**Background**
Ward staff spend much of a shift carrying meals, medicines and samples, and in isolation wards each trip is also a contact. We are a specialist maker selling through dealers, who install and repair the machines on site. We want a tray delivery robot: staff load it, choose a bed, and it drives there by itself. We plan 1,000 a year.

**Goals**
- Carry 10 kg on each of three open levels, loaded from either side. Each level takes a covered dish 200 mm across and 120 mm tall.
- Drive at 1 m/s on the level, climb 5 degree ramps and cross 10 mm door sills.
- Work 12 hours on one charge, at an average draw of 45 W.
- Let staff stop it at once, and push it by hand when needed.
- Factory cost of 3,500 euros or less.

**Constraints**
- It must pass along 700 mm aisles and turn round in them.
- Height at most 1,400 mm, so that staff see over it. Empty mass at most 60 kg.
- It must stay upright when a hand leans on a tray's rim with 250 N. The stop control must survive a blow of 200 N.
- It must stop by itself before a stair, and stand on a 5 degree ramp with the power off.
- Floors are mopped wet, drinks are spilled, and all outer surfaces are wiped with disinfectant. Liquid must not reach the electrics.
- Small labels may be fixed to ceilings. Floors and walls stay as they are.
- A dealer's mechanic must be able to change the battery and every wheel on site with hand tools, without stripping the body.

# The design

**What the ramp, the sill and the leaning hand ask for**

I assume 50 kg empty, so 80 kg loaded. On the ramp, gaining 0.5 m/s², it needs 80 × 9.81 × sin 5° = 68 N, plus 40 N to accelerate and about 12 N of rolling drag: 120 N. The other cases are a 10 mm step, 250 N on a rim, and 200 N on the stop button.

**Turning in a 700 mm aisle**

1. *Round base, two driven wheels on its middle axis, four castors.* It turns within its own 513 mm circle, which leaves 93 mm each side in the aisle. Steered wheels would need a turning radius that the aisle lacks.
2. *Hub motors.* With a 170 mm tyre, each wheel needs 60 N × 0.085 m = 5.1 N·m. A bought 150 W hub motor gives 6 N·m rated and 12 peak, and 675 degrees/s gives 1 m/s. A geared motor would add a gearbox and its seals for torque we don't need.
3. *A spring-applied brake on each hub.* Two of 5 N·m hold 2 × 5 / 0.085 = 118 N against the ramp's 68 N. A held button lifts them for pushing by hand, with the robot switched on.

**Keeping the tyres on the floor**

4. *Each wheel hangs on a level parallelogram.* A single trailing arm, pivoted 100 mm ahead and 116 mm up, would change the tyre's load by 60 × 116 / 100 = 70 N when pulling. Parallel 50 mm links avoid that while they lie level. They swing 13 degrees, or 11 mm, each way, just over the sill's height.
5. *One spring damper a side.* 13.1 N/mm × 11 mm = 144 N, and through levers of 40 and 50 mm this puts 115 N on the tyre. The hanging parts add about 47 N. The payload goes mostly to the castors, so a loaded tyre has about 166 N and the climb needs friction of 60 / 166 = 0.36.
6. *No link between the sides.* A common tube would let a bump under one wheel unload the other. Instead a 56 mm tube, 20 × 2 mm, joins the two 4 mm steel arms of each side. With 600 N on one tyre, 70 mm outside the module, the moment is 42 N·m. Over arms 44 mm apart and 50 mm long, the tube carries 48 N·m, or 52 MPa of shear.
7. *Front castors straight on the chassis, rear castors on short arms with rubber buffers.* The arms let the rear castors follow hollows in the floor.

**Three open levels between two legs**

8. *An arch, not a rear mast.* A mast would carry each tray from one edge. A hand on the far rim would then act about 270 mm from it, or 68 N·m. Two legs hold both edges, leave both sides open, and bring the head over the base's axis, where a camera can read ceiling labels.
9. *Four 20 × 40 mm aluminium uprights, 636 mm long.* Tray brackets are 4 mm steel angles, resting on spring pins through the uprights so that screw friction doesn't carry the load. With a hand at the end of one bracket, its outer half takes 250 × (172 + 75) / 150 = 412 N, at worst on the free edge, 70 mm out. In the row of screws 94 mm of that half's width remain, so it bends at 412 × 70 / (94 × 4² / 6) = 115 MPa, against 235. A 3 mm bracket would save 1 mm of clear height but see 205 MPa, too thin a margin. The bracket is to be load-tested. The shell rails are 4 mm too, so that the liners lie flat on both, and 1 mm washers keep the M5 x 10 screws of both off the floors of the uprights' slots.
10. *Levels at 577, 741 and 970 mm.* The least clear height is 147 mm, over the lowest deck. The tray mats are 235 mm deep.

**Seeing people, stairs and ceilings**

11. A lidar looks out through a 24 mm slot round the front, with more than 180 degrees of view. Ultrasonic rangers, low infrared sensors and two depth cameras cover what lies above and below its plane.
12. Four floor sensors look down at 40 degrees. The front pair, about 500 mm up, finds a stair some 570 mm ahead of the front castors. Loaded, the brakes give about 1.6 m/s², so it stops from 1 m/s in 1 / (2 × 1.6) = 0.31 m. It slows to 0.6 m/s on ramps and reverses at 0.25 m/s.
13. The screen slopes at 45 degrees on the back of the head, with the stop button below it at about 1,135 mm.

**Shells that suit 1,000 a year and a wet mop**

14. *Large shells are thermoformed 3 mm ABS.* Seven injection tools at an assumed 50,000 euros each would add 350 euros to each first-year robot, a tenth of the cost aim. Thermoforming asks for draft, round corners and routed openings. Parts with ribs or screw wells (trays, collar, head cap) are injection moulded.
15. The arch shells are bonded to blocks screwed to the frame, so no screw shows on their outside.
16. A dam along each leg stands 4 mm above the deck's rim, so spills leave over the sides. Rubber plugs close the screw wells of deck and head cap, and a foam gasket seals the screen.

**Power and leads**

17. A 48 V, 12 Ah battery holds 576 Wh. It is a drawer under the middle plate and mates with its socket as it slides home.
18. Each contact of the stop button holds one of two relays. Opening either cuts the drives and applies the brakes, while the computers stay on.
19. Power climbs the rear leg and data the front leg. Slack loops in the cone let the upper body be unplugged and lifted.

**Making**

- Bottom and middle plates: 5 mm steel, laser-cut, tapped, powder coated. A rolled hoop welded to the bottom plate backs the bumper.
- Top plate: 5 mm aluminium, laser-cut and anodised.
- Brackets: laser-cut steel, mostly bent, zinc plated.
- Drive and castor arms: laser-cut, welded in jigs, then reamed in line.
- Pivot blocks, support blocks, axle carriers and clamps: milled aluminium.
- Pivot pins: turned, hardened and ground.
- Posts: turned aluminium bar. Uprights: sawn aluminium extrusion.
- Windows and light ring: moulded PC; the ceiling camera's window is laser-cut acrylic.
- Bumper: moulded EPDM. Mats and leg liners: die-cut sheet.
- Bought: hub motors, dampers, buffers, castors, battery, sensors, computers, controls, fasteners.

**Assembly**

1. Fit sensors, castor bridge and lidar bracket to the bottom plate, then the four suspension modules.
2. Add lidar, motor driver, posts and plinth.
3. Add the middle plate with its battery box, then the computer and skirts.
4. Fit hub motors and castors from below; fit the boards.
5. Lower the light ring, cone and neck band.
6. Add the top plate with its uprights, then collar, liners and trays.
7. Fit face, head bridge, bond blocks, arch shells and head cap.
8. Lay the mats, slide in the battery and close up.

**Check against the brief**

- Three levels of 10 kg, dish size: met; 10 kg is 98 N, against 250 N in the bracket's sum, and the dish of 200 x 120 mm has room 235 mm deep and 147 mm high at the tightest.
- 1 m/s: met. Ramp: torque met, 5.1 of 6 N·m. With ballast to 60 kg it is 5.1 × 90 / 80 = 5.7 while gaining speed, for which the motors have a peak of 12; the friction of 0.36 × 90 / 80 = 0.41 that it then needs is to be tested on wet floors.
- Sill: to be tested. I expect it to roll over at 0.2 m/s with friction of 0.5. From rest it needs an estimated 9.6 N·m forward and 11.9 in reverse. On 166 N a tyre, that takes friction of 9.6 / 0.085 / 166 = 0.68 and 0.84, so at 0.5 the tyres slip. Ballast also takes the latter past the motors' peak of 12. When it halts against a sill, either way, the controller must therefore back it off for a run.
- 12 hours: open until the draw is measured. At the estimated 45 W, a new battery lasts 576 / 45 = 12.8 h. Once the battery has lost more than 6% of its capacity, it is missed. The pack must grow to 15 Ah, in a wider drawer between suspension modules set farther apart: 48 × 15 × 0.8 = 576 Wh with a fifth lost.
- Aisle: met, 513 mm; the wider base is still to be checked. Height: met, 1,238 mm, or about 1,280 with the stop button on top. Mass: met, at about 51 kg: the 50 kg estimate, and 0.85 kg for the fourth millimetre of tray brackets and shell rails, which raises the loaded sums by 1%; wider base, larger battery and ballast are to be weighed.
- Leaning hand: met by calculation. At worst, with the castor swung inward, it presses 41 mm outside the line from tyre to front castor. A heel of 4 degrees on the springs adds 974 × sin 4° = 68 mm: 250 × 0.109 = 27 N·m, against 490 N × 0.12 m = 59 N·m from the robot's weight.
- Blow on the stop button: to be tested. The head bridge sees about 120 MPa with the button on the slope. For the button's new place, neither the bridge nor the ABS cap is calculated.
- Stair stop: to be tested driving straight, where the distances suffice on a dry floor; missed while it turns on the spot, when no floor sensor looks sideways. Cliff sensors must be added under the sides and back, and the turning speed worked out to suit. Standing on the ramp: brakes met, 118 against 68 × 90 / 80 = 77 N with ballast; the friction of 77 / 332 = 0.23 that the tyres need is to be tested on wet floors.
- Stopping: met on a dry floor, loaded in 0.31 m from 1 m/s, or 0.34 m with ballast; the friction of 118 / 332 = 0.36 behind this is to be tested on wet floors. Pushing by hand: met only with the robot switched on and the stop button up; missed with a flat battery, or while the bumper or a cliff sensor holds the relays open. Both brakes must get a mechanical release, pulled by one sprung handle. It needs more room than the 1.5 mm now free behind each brake, and cables that unhook when a hub motor comes out.
- Liquids and disinfectant: to be tested, once three ways in are closed. The 8 mm gaps in the plinth's lip open upward over the bottom plate, which carries the cliff sensors, and must be closed from below. The gap of (62 - 55) / 2 = 3.5 mm round the lidar opens into the base and needs a rubber collar. The main switch and charge socket have no sealing rating and must give way to sealed types.
- Labels on ceilings only: met; the camera in the head reads them, and the robot needs no marks on floors or walls.
- On-site service: met. Each castor and hub motor comes out from below on four screws; a hub motor's leads are unplugged through the rear castor's opening and behind the cover in the cone. The battery slides out behind a door and lid. The motor driver and bumper still need shells off.
- Cost: not costed; parts, tools and labour must be added up against the 3,500 euros before release. Thermoformed shells, gearless drives and identical left and right drive frames serve it.

Weak spots of a narrow base:

- A sideways push of about 66 N at the top tray would tip the empty robot, by estimate. Wheels and castors must stand farther out, on a wider base with ballast; both are to be worked out within the aisle and 60 kg, for the bends and nod below too.
- A 200 N push held on the stop button could tip it forward. The button must move to a rear corner of the head's level top, where a push bears down between the wheels and the ceiling camera sees past it; this adds about 40 mm of height.
- The controller keeps bends under 1 m/s² sideways: at 1 m/s, none is tighter than 1 m in radius.
- A stop on the spring brakes alone makes the empty robot nod by nearly 4 degrees, by estimate.
- The thin bumper cuts the drives at a touch but barely cushions it, so the other sensors must slow the robot first. It must become deep and soft; its depth, and the speed near people, are to be worked out.

**What comes next**

The model below still lacks the wider base, ballast, larger battery, added cliff sensors, mechanical brake release, moved stop button, deeper bumper, closed lip gaps, lidar collar, and sealed switch and socket.

1. Settle the base's width, on which most of the rest depends.
2. Draw and test the rest. Release waits for all of it, the larger battery included.

design.py (build123d, millimetres) builds the pieces and their assembly, and ends with product, the parts list, where each made piece names the folder of its shop programs. Its other words: bodies: what moves as one, the first standing still; joins: how the copies of a body hold; joints: a tree, each at 0 in the pose drawn; stops: copies that meet at the end of a range; loops: pins that close a linkage; rolls: how it runs on the floor; springs: their two ends; cables: drawn only; order: each copy with the way it comes from, and how far; show: about six seconds of the product at work; along: threaded on before the wire is fixed; bends: pressed aside as the other moves; carries: the load of its use; yearly: how many are made in a year; spec: the ratings, loads, sizes and flows of such a product; drives: what moves each axis; tools: tool points with their payload. Part 1 of 4:

FILE: design.py
"""Tray delivery robot: a round base on two hub motors and four castors, under an arch that carries three load levels.

The front is -y and the wheel axis is x. Shells are drawn about the base's axis, at their height above the floor.
"""
import math
from functools import cache, partial

from build123d import *


# ---------------------------------------------------------------- skin
WALL = 3  # formed and moulded ABS
BOND = 0.1  # glue line
PANE_DRAFT = 0.7
# Profiles of the round shells as (radius, height, corner radius), from beyond the trimmed rim to the closed end.
PLINTH, PLINTH_RIM = [(246.5, 22), (244, 79, 7), (233, 79, 2), (231, 119, 6)], 38
LOWER_SKIRT, LOWER_RIM = [(246.5, 97), (243, 180, 7)], 113
UPPER_SKIRT, UPPER_RIM = [(245.7, 262), (243, 204, 5)], 246
CONE, CONE_RIM = [(245, 237), (236, 318, 330), (177, 458, 4)], 257
NECK = [(181, 442), (160, 511, 4)]
COLLAR, COLLAR_RIM = [(177, 495), (175.5, 513, 6), (146, 582, 5), (137, 582, 3.5), (135, 577, 1)], 509
PLINTH_TOP, SLOT_FLOOR, SLOT_TOP, CONE_TOP, NECK_TOP, DECK_Z = (p[-1][1] for p in (PLINTH, LOWER_SKIRT, UPPER_SKIRT, CONE, NECK, COLLAR))
BUMPER = [(245.9, 38), (256.5, 38, 3), (256, 69, 8), (244.6, 69)]
STRIP_R, STRIP_T, STRIP_Z = 248.2, 4, (42, 62)  # switch strip in the bumper
STRIP_LEAD, PLUG_HOLE = (122, 52, 5), 9  # bearing from the front, height and hole of its lead, and the hole in the plinth that its plug passes
RED_WINDOW, RED_Z, RED_BEARINGS = (96, 25, 3), 96, (-45, 45)
WINDOW_BEARINGS = (*RED_BEARINGS, 180)
AIR_SLITS = {87: (236, 10, 2.8), 106: (170, 4, 1.8)}  # by height, under and over the white middle of the recess
LIP_GAP_R, LIP_GAP, LIP_GAP_SPAN = 237.2, 8, (34, 110)  # the dark gap behind the lip carries the lower slit on round both sides, between these bearings
PLINTH_BORE, PLINTH_LUG = 224, 8  # radii
ISLAND_R, ISLAND_Y = 229, -98  # the raised part that closes the lidar slot behind 209 degrees of view
HATCH_R, HATCH_Y = 190, -79  # opening in both skirts over the middle plate
RANGER_D, RANGER_PITCH, RANGER_Z = 13, 26, 223
RANGER_BEARINGS = (41, 0, -41, -155, -205)
LIGHT_RING = [(240.3, 242), (241.6, 242), (241.7, 246.15), (244.7, 246.15), (244.5, 256.8, 1.5), (239.3, 256.8), (239, 261), (237.3, 261), (237.2, 254.3), (240.1, 254.3)]
CARRIER_R, CARRIER, LED_HOLE = 235.1, (2, 15), 5  # flat-bar hoop in the light ring
LED_R, LED_Z = (CARRIER_R + CARRIER[0], CARRIER_R + CARRIER[0] + 2.1), (244, 254)  # stuck on its outside, shining outward
BOW_Z, BOW_KNOT = 481, (26, 24, 7)
BOW_WING = [(28, 0, 7), (50, -1.5, 11), (64, -4, 8), (64, 4, 8), (50, 1.5, 11)]  # circles that its outline wraps
CONE_BORE, NECK_NOTCH = 141, (140, 281, 8)  # radius of both flanges' opening, and the way for the depth camera and floor sensors
# The arch's centre line as (y, z, radius of the crown across it), from below its foot to past the ridge.
ARCH = [(-171, 490, 170), (-189, 640, 240), (-202, 800, 340), (-207, 950, 400), (-202, 1060, 430), (-186, 1130, 480), (-154, 1184, 600), (-100, 1214, 900), (-40, 1225, 1400), (25, 1229, 1800)]
ARCH_HALF, ARCH_DRAFT, ARCH_EDGE, ARCH_FOOT, ARCH_SEAM = 124, 1.5, 9, 523, 0.3
OPENING_Y, OPENING_TOP, OPENING_R = 128, 1140, 68  # side opening
FACE_Y, FACE_Z, FACE_CROWN, FACE_DRAFT = -211, 1069, 480, 20
FACE_ROOT_Y, FACE_ROOT = -160, (192, 130, 36)  # the face panel's outline where its drafted sides start
EYE_WINDOW, EYE_Z = (134, 52, 15), 1080
APERTURES, APERTURE_D, APERTURE_Z = (-28, 2, 28), 11, 1035
TRAY_R, TRAY_Y, TRAY_LEVELS, TRAY_RIM, TRAY_UNDER = 183, OPENING_Y - 0.5, (741, 970), (9, 4), 11
TRAY_SCREWS = [(x, y) for x in (-75, 75) for y in (-85, 85)]  # under the mat
MAT_T, DECK_MAT_R = 2, 133
DAM_T, DAM_RISE = 2, 4  # a lip along each leg, higher than the deck's rim: spills leave over the sides
CAP_TOP, CAP_RIDGE_Y, CAP_HALF, CAP_SPAN, CAP_DRAFT = 1238, 118, 100, (-104, 168), 2
CAP = Plane((0, CAP_RIDGE_Y, CAP_TOP), (1, 0, 0), (0, 1, 1))  # the screen's face, with y down its slope
SKY_Y, SKY_D, SKY_BORE, SKY_T = 20, 44, 37, 1.5  # the ceiling camera's window
SCREEN, SCREEN_AT, STOP_AT = (166, 102, 5), 72, 145
SCREEN_OPENING, SCREEN_BEVEL, GASKET_T, GASKET_SQUEEZE = (156, 92, 3), 2, 2, 0.6  # the cap laps over the glass, on a foam gasket
RELEASE_AT = (-46, STOP_AT)  # the brake release, beside the stop button
STOP_RIB_X, STOP_RIB_H = 19, 13
SCREEN_SCREWS, SCREEN_BOSS = [(x, SCREEN_AT + y) for x in (-88, 88) for y in (-38, 38)], 10
CAP_SCREWS, CAP_SEAT = [(-74.5, 140), (74.5, 140)], 48
CAP_HATCH, CAP_HATCH_AT = (176, 272, 12), 20  # opening in the rear shell under the cap
POCKET, POCKET_Z, POCKET_Y, POCKET_BEARING = (88, 38, 10), 146, 232, -130
POCKET_X = {"main switch": -17, "charge socket": 17}
DOOR, DOOR_Z = (204, 59, 6), LOWER_RIM + 29.5  # the battery slides out at the rear
COVER, COVER_Z, COVER_LAP, COVER_T = (180, 100, 20), 325, 14, 2.5  # opening in the cone's back, for the fuse and the plugs
COVER_SCREWS, INSERT_D = [(x, COVER_Z + z) for x in (-97, 97) for z in (-33, 33)], 4
LINER_T, LINER_HALF, LINER_FOOT = 2, 117, 529

# ---------------------------------------------------------------- chassis
PLATE_T = 5
BOTTOM_Z, BOTTOM_R = 41, 238  # heights are those of the plates' top faces
HOOP, HOOP_NOTCH = (3, 25), 12  # a strip welded round the bottom plate backs the bumper; the switch strip's lead drops into its notch from above
MIDDLE_Z, MIDDLE_R, MIDDLE_Y = SLOT_TOP - WALL, 218, -88
TOP_Z, TOP_R = NECK_TOP + PLATE_T, 168
POST_D, POST_THREAD = 20, 18
LOWER_POST_L, UPPER_POST_L = MIDDLE_Z - PLATE_T - BOTTOM_Z, NECK_TOP - MIDDLE_Z
CLEAR = {3: 3.4, 4: 4.5, 5: 5.5, 6: 6.6, 8: 9}  # clearance holes
SIDES = {"left": 1, "right": -1}


def paired(*points):
    """The points and their mirror images across the robot."""
    return [(s * x, *rest) for s in SIDES.values() for x, *rest in points]


def moved(points, centre):
    return [(x + centre[0], y + centre[1]) for x, y in points]


LOWER_POSTS = paired((70, -70))  # at the rear the middle plate stands on the support blocks
UPPER_POSTS = paired((92, -64), (92, 64))
PILLARS, PILLAR_L = paired((194, -102), (194, 102)), PLINTH_TOP - WALL - BOTTOM_Z
SKIRT_SCREWS = paired((198, -55), (112, 172))
CONE_STAYS, STAY_L = paired((106, -106), (106, 106)), NECK_TOP - WALL - CONE_TOP
DECK_SCREWS = paired((66, -42), (66, 42))
KEY_HOLE = 17  # under the deck mat, over each screw of the top plate
DECK_PLUG, CAP_PLUG, PLUG_HEAD = (17.5, 21), (12.1, 15), 1.2  # rubber plugs that seal key holes and screw wells: shank, head
MIDDLE_GROMMETS, GROMMET_D, GROMMET_SLEEVE = paired((24, -55), (125, 95)), 40, 12

# ---------------------------------------------------------------- drives and suspension, as (y, z)
TRACK, TYRE_D, TYRE_W = 360, 170, 50
AXLE_D, AXLE_FLATS, AXLE_L, AXLE_THREAD = 17, 14, 79, 13  # hub motor axle, on 6003 bearings, with an end of M14 x 1.5
BRAKE_D, BRAKE_L = 84, 18.5
MODULE_X = 110
AXLE = (0, TYRE_D / 2)
# Each axle carrier hangs on a level parallelogram of drive arms over drive links, so neither pulling nor braking changes its tyre's load.
# A short cross tube joins the two drive arms of each side into a frame with its own pivot and spring damper: each wheel follows the floor by itself.
DRIVE_PIVOT, LINK_PIVOT, LINK_L, LINK_W = (-100, 116), (-100, 64), 50, 19
UPPER_PIN, LOWER_PIN = moved([DRIVE_PIVOT, LINK_PIVOT], (LINK_L, 0))
DRIVE_STOP, DRIVE_EYE, ANCHOR = (-82, 94), (10, 156), (-100, 156)
TUBE_AT, TUBE_D, TUBE_WALL, TUBE_END = (-123, 121), 20, 2, 4  # each end stands out of its arm for the weld
CASTOR_PIVOT, CASTOR_STOP = (68, 108), (100, 123)
DRIVE_SWING, CASTOR_SWING = 13, 6.5  # 11 mm up and down, at a tyre and at a rear castor
ARM_T, ARM_GAP, WEB_T = 4, 40, 6
ARM_W = ARM_GAP + 2 * ARM_T
TUBE_L = ARM_W + 2 * TUBE_END
PIVOT_D, EYE_D, PIN_PLAY, PIN_HEAD, PIN_END = 10, 8, 0.04, 2.5, 3
CLIPS = {PIVOT_D: (8, 16, 1), EYE_D: (6, 12, 0.7)}  # DIN 6799: groove, outside, thickness
BUSH_OD, BUSH_L, BUSH_FLANGE = 12, 10, 1
FRONT_CASTOR, REAR_CASTOR = (66, -165), (96, 144)  # in plan; all stand as far out as their sweep inside the hoop allows
CASTOR_H, CASTOR_D, CASTOR_W, CASTOR_TRAIL = 90, 75, 22, 20
CASTOR_SWEEP, CASTOR_SHIFT = 120, 7.5  # opening in the bottom plate, and how far a rear castor moves along it as its arm swings
CASTOR_PLATE, CASTOR_PLATE_T, CASTOR_SCREWS = (60, 60, 6), 3, paired((24, -24), (24, 24))  # screwed on from below
CHEEK_Y, WEB_EDGE = (106, 154), 8  # where the cheeks stand on a castor arm, and its width beyond the castor's screws
# Each rear castor arm is sprung by a rubber buffer of its own, drawn as the empty robot squeezes it.
BUFFER_D, BUFFER_H, BUFFER_STUD, BUFFER_Y, BUFFER_SQUEEZE = 25, 15, 10, 116, 0.3
BUFFER_Z = CASTOR_H + WEB_T + BUFFER_H - BUFFER_SQUEEZE
BLOCK_W, BLOCK_THREAD = ARM_GAP - 2 * BUSH_FLANGE - 0.4, 13
TOWER_Y, TOWER_T, TOWER_TOP = 47, 18, MIDDLE_Z - PLATE_T
TOWERS = paired((MODULE_X, TOWER_Y))
BLOCK = [(TOWER_Y - TOWER_T / 2, BOTTOM_Z), (76, BOTTOM_Z), (76, 78, 12), (97, BUFFER_Z, 11), (130, BUFFER_Z, 1), (130, 125, 6), (100, 137, 20),
         (TOWER_Y + TOWER_T / 2, 137, 12), (TOWER_Y + TOWER_T / 2, TOWER_TOP), (TOWER_Y - TOWER_T / 2, TOWER_TOP)]
BLOCK_SCREWS = paired((11, 46), (11, 68))
FORK_R, FORK_SLOT, EYE_W = 10, 14.4, 14  # the pivot block's fork round the damper's anchor
PIVOT_BLOCK = [(ANCHOR[0] - FORK_R, BOTTOM_Z), (-64, BOTTOM_Z), (-64, 84, 10), (ANCHOR[0] + FORK_R, 126, 20),
               *[(ANCHOR[0] + s * FORK_R, ANCHOR[1] + FORK_R, 8) for s in (1, -1)]]
PIVOT_SCREWS, PIVOT_DOWELS = paired((11, -89), (11, -71)), paired((13, -80))
DOWEL, DOWEL_HOLE, DOWEL_SLIP = (4, 12), 9, 0.02  # dowels set each wheel's toe: pivot block to bottom plate, and clamp to carrier
PLATE_DOWEL_D = 4.1  # reamed: a drive module's two dowels enter the bottom plate at once
STOP_PIN, STOP_PRESS, SLEEVE_D, SLEEVE_BORE, SLEEVE_L = (6, 50), 0.03, 12, 5, 5.5
CLAMP, CLAMP_GAP, CLAMP_SCREWS, CLAMP_DOWELS = (ARM_W, 44, 30), 0.4, paired((10, -15.5), (10, 15.5)), [(0, -15.5), (0, 15.5)]
CARRIER_Z, LEG_HALF = AXLE[1] + AXLE_FLATS / 2, 10  # the carrier's sole, under which the axle is clamped, and half its leg
CARRIER_SIDE = [*[(LOWER_PIN[0] + s * LEG_HALF, LOWER_PIN[1] - LEG_HALF, 8) for s in (-1, 1)], (LOWER_PIN[0] + LEG_HALF, CARRIER_Z, 12), (CLAMP[1] / 2, CARRIER_Z),
                (CLAMP[1] / 2, CARRIER_Z + 20, 4), (-30, UPPER_PIN[1] + LEG_HALF, 20), (UPPER_PIN[0] - LEG_HALF, UPPER_PIN[1] + LEG_HALF, 8)]
DAMPER_L, DAMPER_SEAT, DAMPER_STROKE = DRIVE_EYE[0] - ANCHOR[0], 22, (-24, 13)
BRIDGE_T, BRIDGE_HALF, BRIDGE_FOOT, BRIDGE_Y, BRIDGE_NOSE = 5, 131, 159, (-172, -118), (97, -198)
BRIDGE_SCREWS = paired((148, -160), (148, -130))
WING_Z = CASTOR_H + BRIDGE_T

# ---------------------------------------------------------------- electrics
SHEET, THIN = 3, 2  # brackets that carry load; light brackets and flanges
BATTERY, BATTERY_Y, BATTERY_Z = (150, 250, 48), 79, 122  # a drawer under the middle plate
PAD, PAD_T, PAD_SQUEEZE = (92, 40, 5), 6, 2
BATTERY_MID = BATTERY_Z + BATTERY[2] / 2
BOX_END, LID_Y = [BATTERY_Y + s * (BATTERY[1] / 2 + PAD_T - PAD_SQUEEZE) for s in (-1, 1)]
BOX_W, BOX_LIP, BOX_TAB, LID_H = 96, 96, 32, 42
KEEPER_W, KEEPER_L, BATTERY_PLAY = 14, 110, 1  # a return flange on each side wall holds the battery down
BOX_SCREWS, LID_SCREWS, DOOR_SCREWS = paired((88, -20), (88, 135)), paired((88, BATTERY_MID - 10), (88, BATTERY_MID + 10)), paired((64, BATTERY_MID))
DRAWER_SOCKET, DRAWER_NOSE, DRAWER_SCREWS = (30, 16, 12), (26, 12, 10), paired((22, 0))  # it mates as the battery slides home
DRIVER, DRIVER_Y, DRIVER_SCREWS = (96, 76, 30), 52, paired((38, -44), (38, 44))
COMPUTER, COMPUTER_Y, COMPUTER_SCREWS = (130, 100, 46), 20, paired((72, -44), (72, 44))
LIDAR_Y, LIDAR_Z, LIDAR_D, LIDAR_HOLE = -150, 145, 56, 62
LIDAR_SCREWS, LIDAR_FEET, LIDAR_LEG, LIDAR_WING, WING_R = paired((33, -18), (33, 18)), paired((113, -12), (113, 16)), 92, 168, 220
LIDAR_HALF, TUBE_NOTCH = 26, (28, 26, 4)  # half the bracket's width, and the notch in each leg for a cross tube
LOW_SENSOR, LOW_SENSOR_R, LOW_SENSOR_EARS = (29, 13, 10), 206, 18.5
CLIFF_SENSOR, CLIFF_R, CLIFF_EARS, CLIFF_HOLE, CLIFF_BEARINGS = (20, 14, 10), 215, 15, 12, (-57, 0, 57)
# Floor sensors look down at a slant, through the bow tie's wings and the rear window: they find a stair 570 mm before the front castors do, and 210 before the rear ones.
FLOOR_SENSOR, FLOOR_TILT, FLOOR_SPLAY, FLOOR_SCREWS, FLOOR_THREAD = (16, 16, 9), 40, 12, paired((4.5, 0)), 6
FLOOR_FRONT, FLOOR_REAR, FLOOR_LIFT = (55, -130), (34, 196), 70  # their brackets' bends in plan, and the rear pair's standoffs
TAB_W, TAB_L, TAB_SEAT, TAB_FOOT, TAB_SCREWS = 18, 19, 13, 16, moved(FLOOR_SCREWS, (0, 10))  # the bracket, measured from its bend
RECEIVER_Y = 198
DOCK_Y, DOCK_T, DOCK_PADS, DOCK_SCREWS, DOCK_PAD = 221, 5, paired((18, 0)), paired((40, 0)), (20, 11, 7, 2)
TERMINAL_T, WAVE_T = 0.8, 0.5  # a wave washer keeps each terminal tight as the insulator creeps
BOARD_T, BOARD_CORNER, BOARD_LIFT, PLUG_H = 1.6, 3, 15, 12
# Plugs are JST, as (family and pins, x, y). In the base, and in the head, only leads of the same kind share a housing.
PLUG_FAMILIES, VH_HOLE = {"VH": (3.96, 4.6, 8), "XH": (2.5, 4.9, 5.8), "PH": (2, 3.9, 4.5)}, 1.7  # pitch, length beyond the pins, depth
VH_PEG, VH_PEG_AT = 1.4, (-1.5, 3.4)  # the header's locating peg, from its first pin
POWER_BOARD, POWER_AT, POWER_HOLES = (190, 100), (0, 128), paired((88, -44), (88, 32)) + [(14, -44), (14, 44)]
POWER_PLUGS = {"battery": ("VH3", -74, -40), "charger": ("VH2", -62, 42), "dock": ("VH2", -46, 42), "switch": ("XH4", -28, 42), "drives": ("VH4", -28, -40),
               "computer": ("XH3", -52, -41), "trunk": ("XH7", 70, 43), "control": ("XH14", 59.5, -41), "left brake": ("XH2", 2, -41), "right brake": ("XH2", -10, -41)}
CONTROL_BOARD, CONTROL_AT, CONTROL_HOLES = (64, 90), (152, -5), paired((27, -40), (27, 40))
CONTROL_PLUGS = {"supply": ("XH14", -26, 16.5), "computer": ("PH3", -26, -7.5), "sensors": ("PH10", -26, -24), "bumper": ("PH2", 26, 31),
                 "can": ("PH5", 26, 20), "light": ("XH5", 26, 5), "rangers": ("PH4", 26, -25), "floor": ("PH6", 26, -11)}
HEAD_BOARD, HEAD_AT, HEAD_HOLES = (100, 56), (0, 82), paired((45, -23), (45, 23))
HEAD_PLUGS = {"trunk": ("XH7", 0, -20), "stop": ("XH4", 28, 20), "screen": ("XH5", -28, 20), "eyes": ("PH3", 28, -20), "speaker": ("PH2", -28, -20),
              "release": ("XH2", -12, 20)}
BOW_CAMERA, BOW_LENS, BOW_SCREWS, BOW_FEET = (90, 24, 24), 36, paired((22, 0)), paired((15, -90))
BOW_SEAT = Location((0, -121, 491), (15, 0, 0))  # tilted down: it sees the floor from 0.75 m ahead of the bumper
FACE_SEAT, FACE_FEET, FACE_W, FACE_TOE = -184, (994, 1133), 116, 9
EYE_SCREWS, FACE_CAMERA_SCREWS = paired((48, EYE_Z - 16), (48, EYE_Z + 16)), paired((30, APERTURE_Z))
SPEAKER_Y, SPEAKER_SCREWS, SPEAKER_HOLE = -29, paired((21, -21), (21, 21)), 48
ANTENNA = (66, 50, CAP_TOP - WALL)
SKY_SCREWS, SKY_LIFT = paired((15, -15), (15, 15)), 50

# ---------------------------------------------------------------- column frame
LINER_Y = OPENING_Y + 2
BRACKET_T, WASHER_T = 4, 1  # tray brackets and shell rails, and the washers under their screws
UPRIGHT_FACE = LINER_Y + LINER_T + BRACKET_T
UPRIGHT, UPRIGHT_X, UPRIGHT_THREAD = (40, 20), 38, 15  # 20 x 40 profile, slot 6
UPRIGHT_Y = UPRIGHT_FACE + UPRIGHT[1] / 2
T_SLOT, SLOT_LIP = [(3.1, -1), (3.1, 1.6), (5.5, 1.6), (5.5, 3.4), (2.8, 6.1)], 1.6
SLOT_X = [x for x, in paired((UPRIGHT_X - 10,), (UPRIGHT_X + 10,))]
UPRIGHT_PORTS, TRUNK_Y = [(x, y) for x in SLOT_X for y in (-UPRIGHT_Y, UPRIGHT_Y)], 58
SUNK_HEAD = 11.2  # ISO 10642 M5
CEILING_Z, CEILING_LIFT, CEILING_SCREWS = OPENING_TOP + 2, 8, paired((48, -42), (48, 42))
UPRIGHT_TOP = CEILING_Z + LINER_T + CEILING_LIFT
HEAD_T = 4
HEAD_Z = UPRIGHT_TOP + HEAD_T
FOOT_W, FOOT_LEG, FOOT_SCREW_Z, FOOT_SCREWS = 116, 42, TOP_Z + 30, paired((40, -104))
BRACKET_HALF, BRACKET_DROP, SHELF_HALF, SHELF_Y = 113, 46, 105, 62
BRACKET_SCREW, LINER_SCREW_X, BLOCK_X = 30, 82, 107  # the row of screws below a bracket's top
RAIL_Z, RAIL_H = 1052, 24
SET_PIN = (4, 24)  # spring pins through the uprights set the brackets' heights and carry the trays
SET_PIN_Z = {"lower": TRAY_LEVELS[0] - TRAY_UNDER - BRACKET_DROP, "upper": TRAY_LEVELS[1] - TRAY_UNDER - BRACKET_DROP, "face": FACE_FEET[0] - FACE_TOE}
SCREW_ROWS = [z - TRAY_UNDER - BRACKET_SCREW for z in TRAY_LEVELS]
BOND_L, BOND_PAD = 16, (2.5, 28)

UP = (Align.CENTER, Align.CENTER, Align.MIN)
DOWN = (Align.CENTER, Align.CENTER, Align.MAX)
FAR = 1400  # past everything


# ================================================================ outlines and bodies that several pieces share
def outline(corners):
    """A face through corners (x, y) or (x, y, radius)."""
    with BuildSketch() as sketch:
        with BuildLine():
            Polyline(*[c[:2] for c in corners], close=True)
        make_face()
        for x, y, r in [c for c in corners if len(c) > 2]:
            fillet(sketch.vertices().sort_by_distance((x, y, 0))[0], r)
    return sketch.sketch


def symmetric(half):
    return outline(half + [(-c[0], *c[1:]) for c in half[::-1]])


def lobed(circles):
    """A face whose edge wraps circles (x, y, radius) anticlockwise; a negative radius is a hollow."""
    def tangent(a, b):
        turn = math.atan2(b[1] - a[1], b[0] - a[0]) - math.acos((a[2] - b[2]) / math.dist(a[:2], b[:2]))
        return [Vector(x + r * math.cos(turn), y + r * math.sin(turn)) for x, y, r in (a, b)]
    lines = [tangent(a, b) for a, b in zip(circles, circles[1:] + circles[:1])]
    with BuildSketch() as sketch:
        with BuildLine():
            for (a, b), (c, _) in zip(lines, lines[1:] + lines[:1]):
                Line(a, b)
                if (c - b).length > 0.001:
                    TangentArc(b, c, tangent=b - a)
        make_face()
    return sketch.sketch


def folded(points, t):
    """The section of bent sheet that lies to the left of a line of points, with inside radii of one thickness."""
    points = [Vector(p) for p in points]
    lefts = [(b - a).normalized().rotate(Axis.Z, 90) for a, b in zip(points, points[1:])]
    near, far = [], []
    for p, a, b in zip(points, lefts[:1] + lefts, lefts + lefts[-1:]):
        q, turn = p + (a + b) * (t / (1 + a.dot(b))), a.cross(b).Z
        radii = ((), ()) if abs(turn) < 0.001 else ((2 * t,), (t,)) if turn > 0 else ((t,), (2 * t,))
        near.append((p.X, p.Y, *radii[0]))
        far.append((q.X, q.Y, *radii[1]))
    return outline(near + far[::-1])


def cropped(r, y0, y1, corner):
    """A circle between two chords."""
    with BuildSketch() as sketch:
        Circle(r)
        with Locations((0, (y0 + y1) / 2)):
            Rectangle(FAR, y1 - y0, mode=Mode.INTERSECT)
        fillet([v for v in sketch.vertices() if abs(v.Y) > 1], corner)
    return sketch.sketch


def rounded(size, at, grow=0):
    """A rounded rectangle (width, height, radius) about (0, at)."""
    with BuildSketch() as sketch:
        with Locations((0, at)):
            RectangleRounded(size[0] + 2 * grow, size[1] + 2 * grow, size[2] + grow)
    return sketch.sketch


def holes(*groups):
    """Circles, from groups of (diameter, centres)."""
    with BuildSketch() as sketch:
        for d, centres in groups:
            with Locations(*centres):
                Circle(d / 2)
    return sketch.sketch


def bow_tie(grow=0):
    with BuildSketch() as sketch:
        add(lobed([(x, BOW_Z + z, r + grow) for x, z, r in BOW_WING]))
        mirror(about=Plane.YZ)
        add(rounded(BOW_KNOT, BOW_Z, grow))
    return sketch.sketch


def around(bearing, r, z):
    """The point at a bearing from the front, toward +x."""
    return r * math.sin(math.radians(bearing)), -r * math.cos(math.radians(bearing)), z


def spun(profile, wall=0):
    """The body of a round shell, or with wall the room inside it."""
    with BuildPart() as body:
        with BuildSketch(Plane.YZ):
            add(symmetric(profile))
            if wall:
                offset(amount=-wall)
            split(bisect_by=Plane.YZ)
        revolve()
    return body.part


def cup(profile, rim):
    """A round shell, trimmed at its rim."""
    with BuildPart() as shell:
        add(spun(profile))
        add(spun(profile, WALL), mode=Mode.SUBTRACT)
        split(bisect_by=Plane.XY.offset(rim), keep=Keep.TOP if profile[0][1] < rim else Keep.BOTTOM)
    return shell.part


def flank(profile, inset):
    """The cone that lies inset behind the last straight of a profile."""
    (r0, z0, *_), (r1, z1, *_) = profile[-2:]
    slope, past = (r1 - r0) / (z1 - z0), 60
    inset *= math.hypot(1, slope)
    with BuildPart() as cone:
        with Locations((0, 0, z0 - past)):
            Cone(r0 - slope * past - inset, r1 + slope * past - inset, z1 - z0 + 2 * past, align=UP)
    return cone.part


def hoop(r, z, bar):
    """A ring of flat bar (thick, high) that stands on z round a radius."""
    with BuildPart() as ring:
        with BuildSketch(Plane.XZ), Locations((r, z)):
            Rectangle(*bar, align=Align.MIN)
        revolve()
    return ring.part


def patch(sketch, profile, inset, behind=None, draft=0):
    """What a front view's outline cuts from a flank, or from the layer between two."""
    with BuildPart() as part:
        with BuildSketch(Plane.XZ.offset(profile[-1][0] - 24)):
            add(sketch)
        extrude(amount=50, taper=draft)
        add(flank(profile, inset), mode=Mode.INTERSECT)
        if behind is not None:
            add(flank(profile, behind), mode=Mode.SUBTRACT)
    return part.part


def lower_skirt_body(wall=0):
    with BuildPart() as body:
        add(spun(LOWER_SKIRT, wall))
        with BuildSketch(Plane.XY.offset(SLOT_FLOOR - wall)):
            add(cropped(ISLAND_R - wall, ISLAND_Y + wall, FAR, 20 - wall))
        extrude(amount=SLOT_TOP - SLOT_FLOOR, taper=4)
        fillet(body.edges().group_by(Axis.Z)[-1], 7 - wall)
        floor = body.faces().filter_by(Plane.XY).sort_by(Axis.Z)[-2]
        fillet(floor.inner_wires()[0].edges(), 2 + wall)
    return body.part


@cache
def arch_crown(wall=0):
    """The front half of the arch before its sides are cut: a loft across the robot through side profiles."""
    spine = Edge.make_spline([Vector(0, y, z) for y, z, _ in ARCH])
    stations = [spine.param_at_point((0, y, z)) for y, z, _ in ARCH]
    inward = [spine.tangent_at(u).cross(Vector(1, 0, 0)) for u in stations]
    sections = []
    for x in range(-132, 133, 33):
        points = [Vector(x, y, z) + n * (r - math.sqrt((r - wall) ** 2 - x * x)) for (y, z, r), n in zip(ARCH, inward)]
        heel = Vector(x, points[-1].Y, ARCH[0][1] - 40)
        sections.append(Face(Wire([Edge.make_spline(points, parameters=stations), Edge.make_line(points[-1], heel), Edge.make_line(heel, points[0])])))
    with BuildPart() as crown:
        loft(sections)
    return crown.part


def arch_side(y, wall=0):
    return ARCH_HALF - wall + y * math.tan(math.radians(ARCH_DRAFT))


def face_panel(wall):
    with BuildPart() as panel:
        with BuildSketch(Plane.XZ.offset(-FACE_ROOT_Y)):
            add(rounded(FACE_ROOT, FACE_Z, -wall / math.cos(math.radians(FACE_DRAFT))))
        extrude(amount=FACE_ROOT_Y - FACE_Y + 5, taper=FACE_DRAFT)
        with Locations((0, FACE_Y + FACE_CROWN, FACE_Z)):
            Cylinder(FACE_CROWN - wall, 2 * FACE_ROOT[1], mode=Mode.INTERSECT)
        fillet(panel.faces().filter_by(GeomType.CYLINDER).sort_by(SortBy.AREA)[-1].edges(), 6 - wall)
    return panel.part


@cache
def arch_body(wall=0, face=False):
    with BuildPart() as body:
        add(arch_crown(wall))
        with BuildSketch():
            add(symmetric([(arch_side(y, wall), y) for y in (-250, 20)]))
        extrude(amount=FAR, mode=Mode.INTERSECT)
        crown = body.faces().filter_by(GeomType.BSPLINE).sort_by(SortBy.AREA)[-1]
        fillet(crown.edges().sort_by(SortBy.LENGTH)[-2:], ARCH_EDGE - wall)
        if face:
            add(face_panel(wall))
            fillet(body.edges(Select.NEW), 3 + wall)
    return body.part


def arch_side_plane(s):
    """Where a side opening is drawn: parallel to the opposite side, on which the shell lies to be routed."""
    return Plane((s * ARCH_HALF, 0, 0), (0, s, 0), (s, 0, 0)).rotated((0, 0, s * ARCH_DRAFT))


def arch_shell(face):
    with BuildPart() as shell:
        add(arch_body(0, face))
        with Locations((0, -ARCH_SEAM, ARCH_FOOT)):
            Box(FAR, FAR, FAR, align=(Align.CENTER, Align.MAX, Align.MIN), mode=Mode.INTERSECT)
        with BuildSketch(*map(arch_side_plane, SIDES.values())):
            add(symmetric([(OPENING_Y, 0), (OPENING_Y, OPENING_TOP, OPENING_R)]))
        extrude(amount=40, both=True, mode=Mode.SUBTRACT)
        add(arch_body(WALL, face), mode=Mode.SUBTRACT)
    return shell.part


def under_cap(gap):
    """Both halves of the arch, grown by gap, in the head cap's coordinates."""
    with BuildPart() as half:
        add(arch_crown(-gap))
        split(bisect_by=Plane.XZ)
    return [CAP.to_local_coords(half.part.rotate(Axis.Z, turn)) for turn in (0, 180)]


def cap_body(wall=0):
    depth = 150
    with BuildPart() as body:
        with BuildSketch(Plane.XY.offset(-depth)):
            add(rounded((2 * CAP_HALF, CAP_SPAN[1] - CAP_SPAN[0], 26), sum(CAP_SPAN) / 2, depth * math.tan(math.radians(CAP_DRAFT)) - wall))
        extrude(amount=depth + 5, taper=CAP_DRAFT)
        with BuildSketch(Plane.YZ):  # the level top and the screen's slope
            add(outline([(-200, -200), (200, -200), (200, 0), (0, 0, 40)]))
            if wall:
                offset(amount=-wall)
        extrude(amount=FAR, both=True, mode=Mode.INTERSECT)
        roof = [e for f in body.faces() if f.normal_at().Z > 0.5 for e in f.edges()]
        fillet([e for e in roof if roof.count(e) == 1], 6 - wall)
    return body.part


def wells(centres, floor, top, r, draft):
    """Drafted round towers, or the hollows in them."""
    with BuildPart() as part:
        with Locations(*[(x, y, floor) for x, y in centres]):
            Cone(r, r + (top - floor) * math.tan(math.radians(draft)), top - floor, align=UP)
    return part.part


def cap_wells():
    return wells(CAP_SCREWS, WALL - CAP_SEAT, 1, 5, 1)


def deck_wells():
    return wells(DECK_SCREWS, TOP_Z + WALL, DECK_Z + 1, 7, 1.5)


def tray_wells():
    return wells(TRAY_SCREWS, WALL - TRAY_UNDER, 1, 5, 2)


def ribs(xs, ys, root, height):
    """A drafted grid of ribs under a floor."""
    with BuildPart() as grid:
        for plane, places in ((Plane.XZ, xs), (Plane.YZ, ys)):
            with BuildSketch(plane):
                with Locations(*[(p, root) for p in places]):
                    add(symmetric([(0.7, -height), (1, 2 * WALL)]))
            extrude(amount=TRAY_R, both=True)
    return grid.part


# ================================================================ base shells
def plinth_opening():
    with BuildSketch() as sketch:
        Circle(PLINTH_BORE)
        with Locations(*PILLARS):
            Circle(PLINTH_LUG, mode=Mode.SUBTRACT)
        fillet([v for v in sketch.vertices() if abs(v.Y) > 1], 4)
    return sketch.sketch


def air_slit(z):
    return rounded(AIR_SLITS[z], z)


def strip_lead_plane():
    return Plane((0, 0, STRIP_LEAD[1]), z_dir=around(STRIP_LEAD[0], 1, 0))


def lip_gaps():
    """The gaps' centre lines."""
    first, last = LIP_GAP_SPAN
    return [Edge.make_circle(LIP_GAP_R, start_angle=a - 90, end_angle=b - 90) for a, b in ((first, last), (-last, -first))]


def make_plinth():
    with BuildPart() as plinth:
        add(cup(PLINTH, PLINTH_RIM))
        with BuildSketch(Plane.XY.offset(PLINTH_TOP)):
            add(plinth_opening())
            add(holes((CLEAR[4], PILLARS)))
        extrude(amount=-2 * WALL, mode=Mode.SUBTRACT)
        with BuildSketch(*[Plane.XZ.rotated((0, 0, a)) for a in WINDOW_BEARINGS]):
            add(rounded(RED_WINDOW, RED_Z))
        with BuildSketch(Plane.XZ):
            add([air_slit(z) for z in AIR_SLITS])
        with BuildSketch(strip_lead_plane()):
            Circle(PLUG_HOLE / 2)
        with BuildSketch():
            for arc in lip_gaps():
                SlotArc(arc, LIP_GAP)
        extrude(amount=FAR, mode=Mode.SUBTRACT)
    return plinth.part


def make_bumper():
    r0, r1, top = STRIP_R - BOND, STRIP_R + STRIP_T + BOND, STRIP_Z[1] + BOND
    with BuildPart() as bumper:
        with BuildSketch(Plane.YZ):
            add(outline(BUMPER))
            add(outline([(r0 - 0.2, PLINTH_RIM), (r1 + 0.2, PLINTH_RIM), (r1, top), (r0, top)]), mode=Mode.SUBTRACT)  # groove for the switch strip
        revolve()
        with BuildSketch(strip_lead_plane()):
            Circle(STRIP_LEAD[2] / 2)
            Rectangle(STRIP_LEAD[2], 20, align=(Align.CENTER, Align.MAX))
        extrude(amount=STRIP_R + 1, mode=Mode.SUBTRACT)
    return bumper.part


def window_hollow(pane, profile):
    return patch(pane(-2), profile, 2.1, draft=PANE_DRAFT)


def inset_window(pane, flange, profile):
    """A moulding that fills an opening flush and is bonded behind it by its flange."""
    with BuildPart() as window:
        add(patch(pane(0), profile, 0.1, WALL + 1, PANE_DRAFT))
        add(patch(flange, profile, WALL + BOND, WALL + 2))
        add(window_hollow(pane, profile), mode=Mode.SUBTRACT)
    return window.part


def red_pane(grow):
    return rounded(RED_WINDOW, RED_Z, grow)


def make_red_window():
    return inset_window(red_pane, red_pane(2.5), PLINTH)


def make_bow_tie():
    return inset_window(bow_tie, rounded((156, 34, 8), BOW_Z), NECK)  # the window of the depth camera and floor sensors: black to the eye, clear to infrared


def hatch():
    return cropped(HATCH_R, HATCH_Y, FAR, 12)


def doorway():
    """The door's outline, run out past the skirt's rim."""
    return rounded((DOOR[0], DOOR[1] + 14, DOOR[2]), DOOR_Z - 7)


def make_lower_skirt():
    with BuildPart() as skirt:
        add(lower_skirt_body())
        add(lower_skirt_body(WALL), mode=Mode.SUBTRACT)
        split(bisect_by=Plane.XY.offset(LOWER_RIM))
        with BuildSketch():
            add(hatch())
            add(holes((CLEAR[4], SKIRT_SCREWS), (LIDAR_HOLE, [(0, LIDAR_Y)])))
        extrude(amount=FAR, mode=Mode.SUBTRACT)
        with BuildSketch(Plane.XZ.rotated((0, 0, POCKET_BEARING))):
            add(rounded(POCKET, POCKET_Z))
        extrude(amount=FAR, mode=Mode.SUBTRACT)
        with BuildSketch(Plane.XZ):
            add(doorway())
        extrude(amount=-FAR, mode=Mode.SUBTRACT)
    return skirt.part


def door_wells():
    return Plane.XZ * wells(DOOR_SCREWS, LID_Y + SHEET + WALL, LOWER_SKIRT[0][0], 5, 1)


def make_battery_door():
    with BuildPart() as door:
        with BuildSketch(Plane.XZ.offset(LID_Y + SHEET)):
            add(rounded(DOOR, DOOR_Z, -0.2))
        extrude(amount=50, taper=PANE_DRAFT)
        add(flank(LOWER_SKIRT, WALL), mode=Mode.SUBTRACT)
        add(Plane.XZ * wells(DOOR_SCREWS, LID_Y + SHEET, LOWER_SKIRT[0][0], 7.2, 1))
        add(flank(LOWER_SKIRT, 0), mode=Mode.INTERSECT)
        add(door_wells(), mode=Mode.SUBTRACT)
        with BuildSketch(Plane.XZ):
            add(holes((CLEAR[4], DOOR_SCREWS)))
        extrude(amount=FAR, mode=Mode.SUBTRACT)
    return door.part


def pocket_body(wall):
    with BuildPart() as body:
        with BuildSketch(Plane.XZ.offset(POCKET_Y + 18)):
            add(rounded(POCKET, POCKET_Z, -0.3 - wall))
        extrude(amount=wall - 18 - THIN, taper=1.5)
    return body.part


def make_service_pocket():
    with BuildPart() as pocket:
        add(pocket_body(0))
        add(flank(LOWER_SKIRT, -1), mode=Mode.INTERSECT)
        add(patch(rounded(POCKET, POCKET_Z, 5), LOWER_SKIRT, -2, -BOND))
        add(pocket_body(THIN), mode=Mode.SUBTRACT)
        with BuildSketch(Plane.XZ):  # 23 for the round rocker switch, 16.2 for the GX16 socket
            add(holes(*[(16.2 if use == "charge socket" else 23, [(x, POCKET_Z)]) for use, x in POCKET_X.items()]))
        extrude(amount=FAR, mode=Mode.SUBTRACT)
    return pocket.part


def make_upper_skirt():
    with BuildPart() as skirt:
        add(cup(UPPER_SKIRT, UPPER_RIM))
        with BuildSketch():
            add(hatch())
            add(holes((CLEAR[4], SKIRT_SCREWS)))
        with BuildSketch(*[Plane.XZ.rotated((0, 0, a)).offset(HATCH_R + 10) for a in RANGER_BEARINGS]):
            add(holes((RANGER_D, paired((RANGER_PITCH / 2, RANGER_Z)))))
        extrude(amount=FAR, mode=Mode.SUBTRACT)
    return skirt.part


def make_light_ring():
    with BuildPart() as ring:  # one half; the joints lie at the sides
        with BuildSketch(Plane.XZ):
            add(outline(LIGHT_RING))
        revolve(revolution_arc=180)
        split(bisect_by=Plane.ZX.offset(0.15))
    return ring.part


def make_led_carrier():
    with BuildPart() as carrier:
        add(hoop(CARRIER_R, LED_Z[0], CARRIER))
        with BuildSketch(Plane.YZ):
            add(holes((LED_HOLE, [(0, sum(LED_Z) / 2)])))
        extrude(amount=FAR, mode=Mode.SUBTRACT)
    return carrier.part


@cache
def cone_body(wall=0):
    """The cone as a solid, or with wall the room inside it. Its bulge is a spline along the profile's large arc."""
    with BuildSketch() as section:
        add(symmetric(CONE))
        if wall:
            offset(amount=-wall)
        split(bisect_by=Plane.YZ)
    bulge = section.edges().filter_by(GeomType.CIRCLE).sort_by(SortBy.RADIUS)[-1]
    with BuildPart() as body:
        with BuildSketch(Plane.XZ):
            with BuildLine():
                add([edge for edge in section.edges() if edge != bulge])
                Spline([bulge @ (k / 4) for k in range(5)], tangents=[bulge % 0, bulge % 1])
            make_face()
        revolve()
    return body.part


@cache
def on_cone(x, z):
    """The plane that touches the cone's back at a point of its rear view."""
    point, normal = max(cone_body().find_intersection_points(Axis((x, 0, z), (0, 1, 0))), key=lambda hit: hit[0].Y)
    return Plane(point, z_dir=normal)


def cover_seats():
    return [on_cone(*point) for point in COVER_SCREWS]


def make_cone():
    with BuildPart() as cone:
        add(cone_body())
        add(cone_body(WALL), mode=Mode.SUBTRACT)
        split(bisect_by=Plane.XY.offset(CONE_RIM))
        with BuildSketch():
            add(holes((2 * CONE_BORE, [(0, 0)]), (CLEAR[4], CONE_STAYS)))
        extrude(amount=FAR, mode=Mode.SUBTRACT)
        with BuildSketch(Plane.XZ):
            add(rounded(COVER, COVER_Z))
        extrude(amount=-FAR, mode=Mode.SUBTRACT)
        with Locations(*cover_seats()):
            Cylinder(INSERT_D / 2, 4 * WALL, mode=Mode.SUBTRACT)
    return cone.part


def cover_moulding():
    with BuildPart() as cover:
        with BuildSketch(Plane.XZ):
            add(rounded(COVER, COVER_Z, COVER_LAP))
        extrude(amount=-FAR)
        add(cone_body(-COVER_T), mode=Mode.INTERSECT)
        add(cone_body(), mode=Mode.SUBTRACT)
    return cover.part


def make_service_cover():
    with BuildPart() as cover:
        add(cover_moulding())
        with Locations(*cover_seats()):
            Cylinder(CLEAR[3] / 2, 4 * WALL, mode=Mode.SUBTRACT)
    return cover.part


def neck_opening():
    with BuildSketch() as sketch:
        RectangleRounded(*NECK_NOTCH)
        split(bisect_by=Plane.XZ)
        Circle(CONE_BORE)
    return sketch.sketch


def make_neck_band():
    with BuildPart() as neck:
        add(cup(NECK, CONE_TOP + 0.2))
        with BuildSketch():
            add(neck_opening())
            add(holes((CLEAR[4], CONE_STAYS)))
        extrude(amount=FAR, mode=Mode.SUBTRACT)
        with BuildSketch(Plane.XZ):
            add(bow_tie())
        extrude(amount=FAR, mode=Mode.SUBTRACT)
    return neck.part


def collar_dams():
    rim_r, rim_z, _ = COLLAR[2]
    with BuildPart() as dams:
        with BuildSketch(Plane.YZ):
            add(outline([(LINER_Y - DAM_T - 2, ARCH_FOOT + 3), (LINER_Y, ARCH_FOOT + 3), (LINER_Y, 600), (LINER_Y - DAM_T - 1, 600)]))
            mirror(about=Plane.YZ)
        extrude(amount=FAR, both=True)
        add(spun([(169, ARCH_FOOT), (168, 542, 6), (rim_r + DAM_RISE / 2, rim_z + DAM_RISE, 8)]), mode=Mode.INTERSECT)
        add(spun(COLLAR, WALL / 2), mode=Mode.SUBTRACT)
    return dams.part


def make_collar():
    with BuildPart() as collar:
        add(ribs((-108, -33, 33, 108), (-108, -80, 0, 80, 108), DECK_Z - WALL, 9))
        add(spun(COLLAR, WALL / 2), mode=Mode.INTERSECT)
        add(cup(COLLAR, COLLAR_RIM))
        add(collar_dams())
        add(wells(DECK_SCREWS, TOP_Z, DECK_Z - 1, 9.4, 1.5))  # the deck stands on the top plate
        add(deck_wells(), mode=Mode.SUBTRACT)
        with BuildSketch():
            add(holes((CLEAR[4], DECK_SCREWS), (KEY_HOLE, UPPER_POSTS)))
        extrude(amount=FAR, mode=Mode.SUBTRACT)
        with BuildSketch(Plane.XY.offset(DECK_Z)):  # the plugs' heads lie flush under the mat
            add(holes((DECK_PLUG[1] + 0.4, DECK_SCREWS + UPPER_POSTS)))
        extrude(amount=-PLUG_HEAD, mode=Mode.SUBTRACT)
        with BuildSketch(Plane.YZ):  # open inside both legs
            add(outline([(LINER_Y - 0.3, ARCH_FOOT + 3), (200, ARCH_FOOT + 3), (200, 600), (LINER_Y - 1.3, 600)]))
            mirror(about=Plane.YZ)
        extrude(amount=FAR, both=True, mode=Mode.SUBTRACT)
    return collar.part


# ================================================================ arch, head and trays
def make_front_shell():
    with BuildPart() as shell:
        add(arch_shell(face=True))
        with BuildSketch(Plane.XZ):
            add(rounded(EYE_WINDOW, EYE_Z))
            add(holes((APERTURE_D, [(x, APERTURE_Z) for x in APERTURES])))
        extrude(amount=FAR, mode=Mode.SUBTRACT)
    return shell.part


def make_rear_shell():
    with BuildPart() as shell:
        add(arch_shell(face=False), rotation=(0, 0, 180))
        with BuildSketch(CAP):
            add(rounded(CAP_HATCH, CAP_HATCH_AT))
        extrude(amount=-120, mode=Mode.SUBTRACT)
    return shell.part


def eye_layer(grow, inset):
    """What the eye window's outline cuts from behind the face."""
    with BuildPart() as layer:
        with BuildSketch(Plane.XZ):
            add(rounded(EYE_WINDOW, EYE_Z, grow))
        extrude(amount=FAR)
        with Locations((0, FACE_Y + FACE_CROWN, EYE_Z)):
            Cylinder(FACE_CROWN - inset, FAR, mode=Mode.INTERSECT)
    return layer.part


def make_eye_window():
    with BuildPart() as window:
        add(eye_layer(-0.2, 0.1))
        add(eye_layer(3, WALL + BOND))
        add(eye_layer(10, WALL + 2), mode=Mode.SUBTRACT)
        add(eye_layer(-2.2, 2.1), mode=Mode.SUBTRACT)
    return window.part


SKY = Plane(CAP.location.inverse() * Location((0, SKY_Y, CAP_TOP)))  # the ceiling camera's window in the cap's coordinates

def screen_bevel():
    """The mouth of the screen's opening, from which liquid runs off."""
    with BuildPart() as mouth:
        with BuildSketch(Plane.XY.offset(-SCREEN_BEVEL)):
            add(rounded(SCREEN_OPENING, SCREEN_AT, SCREEN_BEVEL))
        extrude(amount=WALL)
        chamfer(mouth.edges().group_by(Axis.Z)[0], SCREEN_BEVEL)
    return mouth.part


def cap_moulding():
    with BuildPart() as cap:
        add(cap_body())
        add(cap_body(WALL), mode=Mode.SUBTRACT)
        for half in under_cap(0.4):
            add(half, mode=Mode.SUBTRACT)
        add(wells(CAP_SCREWS, -CAP_SEAT, -1, 7.2, 1))
        add(wells(SCREEN_SCREWS, -SCREEN_BOSS, -1, 3, 1))
        add(cap_wells(), mode=Mode.SUBTRACT)
        with BuildSketch(Plane.XY.offset(-2)):  # two ribs take a blow on the stop button
            with Locations(*paired((STOP_RIB_X, STOP_AT))):
                Rectangle(2, 2 * (CAP_SPAN[1] - 1.5 - STOP_AT))
        extrude(amount=-STOP_RIB_H, taper=1)
        with BuildSketch(Plane.XY.offset(-SCREEN_BOSS)):
            add(holes((2.3, SCREEN_SCREWS)))
        extrude(amount=SCREEN_BOSS - 2.2, mode=Mode.SUBTRACT)
        add(screen_bevel(), mode=Mode.SUBTRACT)
        with BuildSketch():  # 22.3 and 16.2 are the standard panel holes for the stop button and the brake release
            add(rounded(SCREEN_OPENING, SCREEN_AT))
            add(holes((22.3, [(0, STOP_AT)]), (16.2, [RELEASE_AT]), (CLEAR[4], CAP_SCREWS)))
        extrude(amount=-CAP_SEAT, mode=Mode.SUBTRACT)
    return cap.part


def make_head_cap():
    with BuildPart() as cap:
        add(cap_moulding())
        with Locations(SKY):
            CounterBoreHole(SKY_BORE / 2, SKY_D / 2 + 0.2, SKY_T + BOND, depth=WALL + 1)
    return cap.part


def make_screen_gasket():
    with BuildPart() as gasket:  # closed-cell foam, stuck under the cap's lip; the screen's four screws squeeze it
        with BuildSketch():
            add(rounded(SCREEN, SCREEN_AT))
            add(rounded(SCREEN_OPENING, SCREEN_AT), mode=Mode.SUBTRACT)
        extrude(amount=-GASKET_T)
    return gasket.part


def make_sky_window():
    with BuildPart() as window:
        Cylinder(SKY_D / 2, SKY_T, align=UP)
    return window.part


def make_leg_liner():
    top = TRAY_LEVELS[1] - TRAY_UNDER - 2 * BRACKET_T - 0.5
    with BuildPart() as liner:
        with BuildSketch(Plane.XZ.offset(LINER_Y)):
            add(symmetric([(107, LINER_FOOT, 2), (114, LINER_FOOT + 30), (LINER_HALF, LINER_FOOT + 75), (LINER_HALF, top)]))
            with Locations((0, TRAY_LEVELS[0] - TRAY_UNDER - BRACKET_T)):
                RectangleRounded(2 * SHELF_HALF + 2, 2 * BRACKET_T + 1.5, 1, mode=Mode.SUBTRACT)
            for z in SCREW_ROWS:
                add(holes((11, [(x, z) for x in SLOT_X]), (10, paired((BLOCK_X, z))), (CLEAR[3], paired((LINER_SCREW_X, z)))), mode=Mode.SUBTRACT)
            with Locations((0, LINER_FOOT)):  # clears the column foot
                RectangleRounded(FOOT_W + 4, 2 * (FOOT_SCREW_Z + 8 - LINER_FOOT), 4, mode=Mode.SUBTRACT)
        extrude(amount=LINER_T)
    return liner.part


def make_ceiling_liner():
    r, foot = OPENING_R + 2, TRAY_LEVELS[1] - TRAY_UNDER + 0.5
    with BuildPart() as liner:
        with BuildSketch(Plane.YZ):
            add(symmetric([(LINER_Y + LINER_T, foot), (LINER_Y + LINER_T, CEILING_Z + LINER_T, r + LINER_T)]))
            add(symmetric([(LINER_Y, foot), (LINER_Y, CEILING_Z, r)]), mode=Mode.SUBTRACT)
        extrude(amount=LINER_HALF, both=True)
        with BuildSketch():
            add(holes((CLEAR[4], CEILING_SCREWS)))
            with Locations((0, SPEAKER_Y)), GridLocations(7, 0, 7, 1):  # loudspeaker grille
                RectangleRounded(3.2, 40, 1.5)
        with BuildSketch(Plane.XZ):
            add(holes((11, [(x, RAIL_Z) for x in SLOT_X[1::2]]), (10, paired((BLOCK_X, RAIL_Z))), (CLEAR[3], paired((LINER_SCREW_X, RAIL_Z)))))
        extrude(amount=FAR, both=True, mode=Mode.SUBTRACT)
    return liner.part


def tray_plan(inset=0):
    return cropped(TRAY_R - inset, inset - TRAY_Y, TRAY_Y - inset, 20 - inset)


def tray_body(wall=0):
    """The tray as a solid with its floor at z = 0, or with wall the room under it."""
    width, height = TRAY_RIM
    with BuildPart() as body:
        with BuildSketch(Plane.XY.offset(-TRAY_UNDER)):
            add(tray_plan(wall))
        extrude(amount=TRAY_UNDER + height - wall, taper=2)
        with BuildSketch(Plane.XY.offset(height)):
            add(tray_plan(width - wall))
        extrude(amount=-height - wall, taper=8, mode=Mode.SUBTRACT)
        fillet(body.edges().group_by(Axis.Z)[-1], 3.6 - wall)
    return body.part


def make_tray():
    with BuildPart() as tray:
        add(ribs((-145, -102, -50, 0, 50, 102, 145), range(-110, 111, 20), -WALL, TRAY_UNDER - WALL))
        add(tray_body(WALL / 2), mode=Mode.INTERSECT)
        with BuildPart():
            add(tray_body())
            add(tray_body(WALL), mode=Mode.SUBTRACT)
        add(wells(TRAY_SCREWS, -TRAY_UNDER, -1, 7.3, 2))
        add(tray_wells(), mode=Mode.SUBTRACT)
        with Locations(*TRAY_SCREWS):
            Hole(CLEAR[3] / 2 + 0.1)
    return tray.part


def make_tray_mat():
    with BuildPart() as mat:
        extrude(tray_plan(TRAY_RIM[0] + 1.2), MAT_T, dir=(0, 0, 1))
    return mat.part


def make_deck_mat():
    with BuildPart() as mat:
        extrude(cropped(DECK_MAT_R, DAM_T - OPENING_Y, OPENING_Y - DAM_T, 20), MAT_T, dir=(0, 0, 1))
    return mat.part


def make_bond_block():
    reach = arch_side(-UPRIGHT_FACE, WALL) - BOND - BLOCK_X
    with BuildPart() as block:  # a boss that is screwed to the frame; the shell's side is then bonded to its pad
        with BuildSketch():
            Circle(4.4)
            Rectangle(reach - 1, 3, align=(Align.MIN, Align.CENTER))
            with Locations((reach, 0)):
                Rectangle(*BOND_PAD, align=(Align.MAX, Align.CENTER))
        extrude(amount=BOND_L, taper=ARCH_DRAFT)
        Cone(1.7, 1.55, BOND_L, align=UP, mode=Mode.SUBTRACT)
    return block.part


# ================================================================ chassis
def ears(places, x):
    """The screws of sensors, in plan."""
    return [tuple((place * Pos(s * x, 0, 0)).position)[:2] for place in places for s in (-1, 1)]


LOW_SENSORS = [Rot(0, 0, a) * Pos(0, -LOW_SENSOR_R, WING_Z + SHEET) for a in RED_BEARINGS]
CLIFF_SENSORS = [Rot(0, 0, a) * Pos(0, -CLIFF_R, BOTTOM_Z) * Rot(0, 0, 90) for a in CLIFF_BEARINGS]  # the middle one lies between the castors
SENSOR_BRACKETS = {"front": [Pos(s * FLOOR_FRONT[0], FLOOR_FRONT[1], NECK_TOP) * Rot(0, 0, s * FLOOR_SPLAY) for s in SIDES.values()],
                   "rear": [Pos(x, y, BOTTOM_Z + FLOOR_LIFT + THIN) * Rot(0, 0, 180) for x, y in paired(FLOOR_REAR)]}
TAB_TOP = Rot(FLOOR_TILT, 0, 0) * Pos(0, -TAB_SEAT)
FLOOR_SENSORS = {end: [bracket * TAB_TOP * seat for bracket in SENSOR_BRACKETS[end]]  # the front pair hangs under its tabs
                 for end, seat in (("front", Location((0, 0, -THIN), (0, 180, 0))), ("rear", Location()))}
RECEIVER = Rot(0, 0, 180) * Pos(0, -RECEIVER_Y, BOTTOM_Z + SKY_LIFT)
LOW_SENSOR_SCREWS, CLIFF_SCREWS, RECEIVER_SCREWS = ears(LOW_SENSORS, LOW_SENSOR_EARS), ears(CLIFF_SENSORS, CLIFF_EARS), ears([RECEIVER], LOW_SENSOR_EARS)


def bracket_screws(end):
    """Where a pair of sensor brackets is screwed on, in plan."""
    return [tuple((bracket * Pos(point)).position)[:2] for bracket in SENSOR_BRACKETS[end] for point in TAB_SCREWS]


def both_modules(points):
    return paired(*moved(points, (MODULE_X, 0)))


def castor_opening(centre, shift=0):
    """A castor's sweep, run out through the plate's rim."""
    (x, y), r = centre, CASTOR_SWEEP / 2
    return lobed([(x, y - shift, r), (1.5 * x, 1.5 * y, r), *[(x, y + shift, r)] * bool(shift)])


def make_bottom_plate():
    with BuildPart() as plate:
        with BuildSketch() as plan:
            Circle(BOTTOM_R)
            for opening in (castor_opening(FRONT_CASTOR), castor_opening(REAR_CASTOR, CASTOR_SHIFT)):
                add([opening, opening.mirror(Plane.YZ)], mode=Mode.SUBTRACT)
            fillet([v for v in plan.vertices() if abs(math.hypot(v.X, v.Y) - BOTTOM_R) < 0.01 and abs(v.Y) > 1], 4)
            with Locations(*paired((TRACK / 2, 0))):  # each hub motor drops out through here, with its brake and clamp
                RectangleRounded(TYRE_W + 12, TYRE_D + 8, 16, mode=Mode.SUBTRACT)
            with Locations(*paired(((TRACK - TYRE_W) / 2, 0))):
                RectangleRounded(2 * BRAKE_L + 11, BRAKE_D + 6, 4, mode=Mode.SUBTRACT)
            with Locations(*paired(((TRACK - TYRE_W - AXLE_L) / 2, 0))):
                RectangleRounded(AXLE_L + 12, CLAMP[1] + 6, 12, mode=Mode.SUBTRACT)
            add(rounded((60, 18, 6), DOCK_Y), mode=Mode.SUBTRACT)
            add(holes((CLEAR[8], LOWER_POSTS), (CLEAR[6], both_modules(BLOCK_SCREWS + PIVOT_SCREWS)), (PLATE_DOWEL_D, both_modules(PIVOT_DOWELS)), (5, BRIDGE_SCREWS),
                      (4, PILLARS + moved(DRIVER_SCREWS, (0, DRIVER_Y)) + moved(DOCK_SCREWS, (0, DOCK_Y))),
                      (3, CLIFF_SCREWS + RECEIVER_SCREWS + bracket_screws("rear")), (CLIFF_HOLE, [around(a, CLIFF_R, 0) for a in CLIFF_BEARINGS])), mode=Mode.SUBTRACT)
        extrude(amount=-PLATE_T)
    return plate.part


def hoop_notch(grow=0):
    """About the lead, and open to the top."""
    with BuildSketch() as notch:
        Circle(HOOP_NOTCH / 2 + grow)
        Rectangle(HOOP_NOTCH + 2 * grow, HOOP[1], align=(Align.CENTER, Align.MIN))
    return notch.sketch


def notch_prism(grow=0):
    with BuildPart() as prism:
        with BuildSketch(Plane.XZ.rotated((0, 0, STRIP_LEAD[0]))), Locations((0, STRIP_LEAD[1])):
            add(hoop_notch(grow))
        extrude(amount=FAR)
    return prism.part


def make_bumper_hoop():
    with BuildPart() as ring:
        add(hoop(BOTTOM_R, BOTTOM_Z - PLATE_T, HOOP))
        add(notch_prism(), mode=Mode.SUBTRACT)
    return ring.part


def make_middle_plate():
    with BuildPart() as plate:
        with BuildSketch():
            add(cropped(MIDDLE_R, MIDDLE_Y, FAR, 14))
            add(holes((CLEAR[8], LOWER_POSTS + TOWERS + UPPER_POSTS), (5, BOX_SCREWS), (4, SKIRT_SCREWS + moved(COMPUTER_SCREWS, (0, COMPUTER_Y))),
                      (3, moved(POWER_HOLES, POWER_AT) + moved(CONTROL_HOLES, CONTROL_AT)),
                      (GROMMET_D, MIDDLE_GROMMETS)), mode=Mode.SUBTRACT)
        extrude(amount=-PLATE_T)
    return plate.part
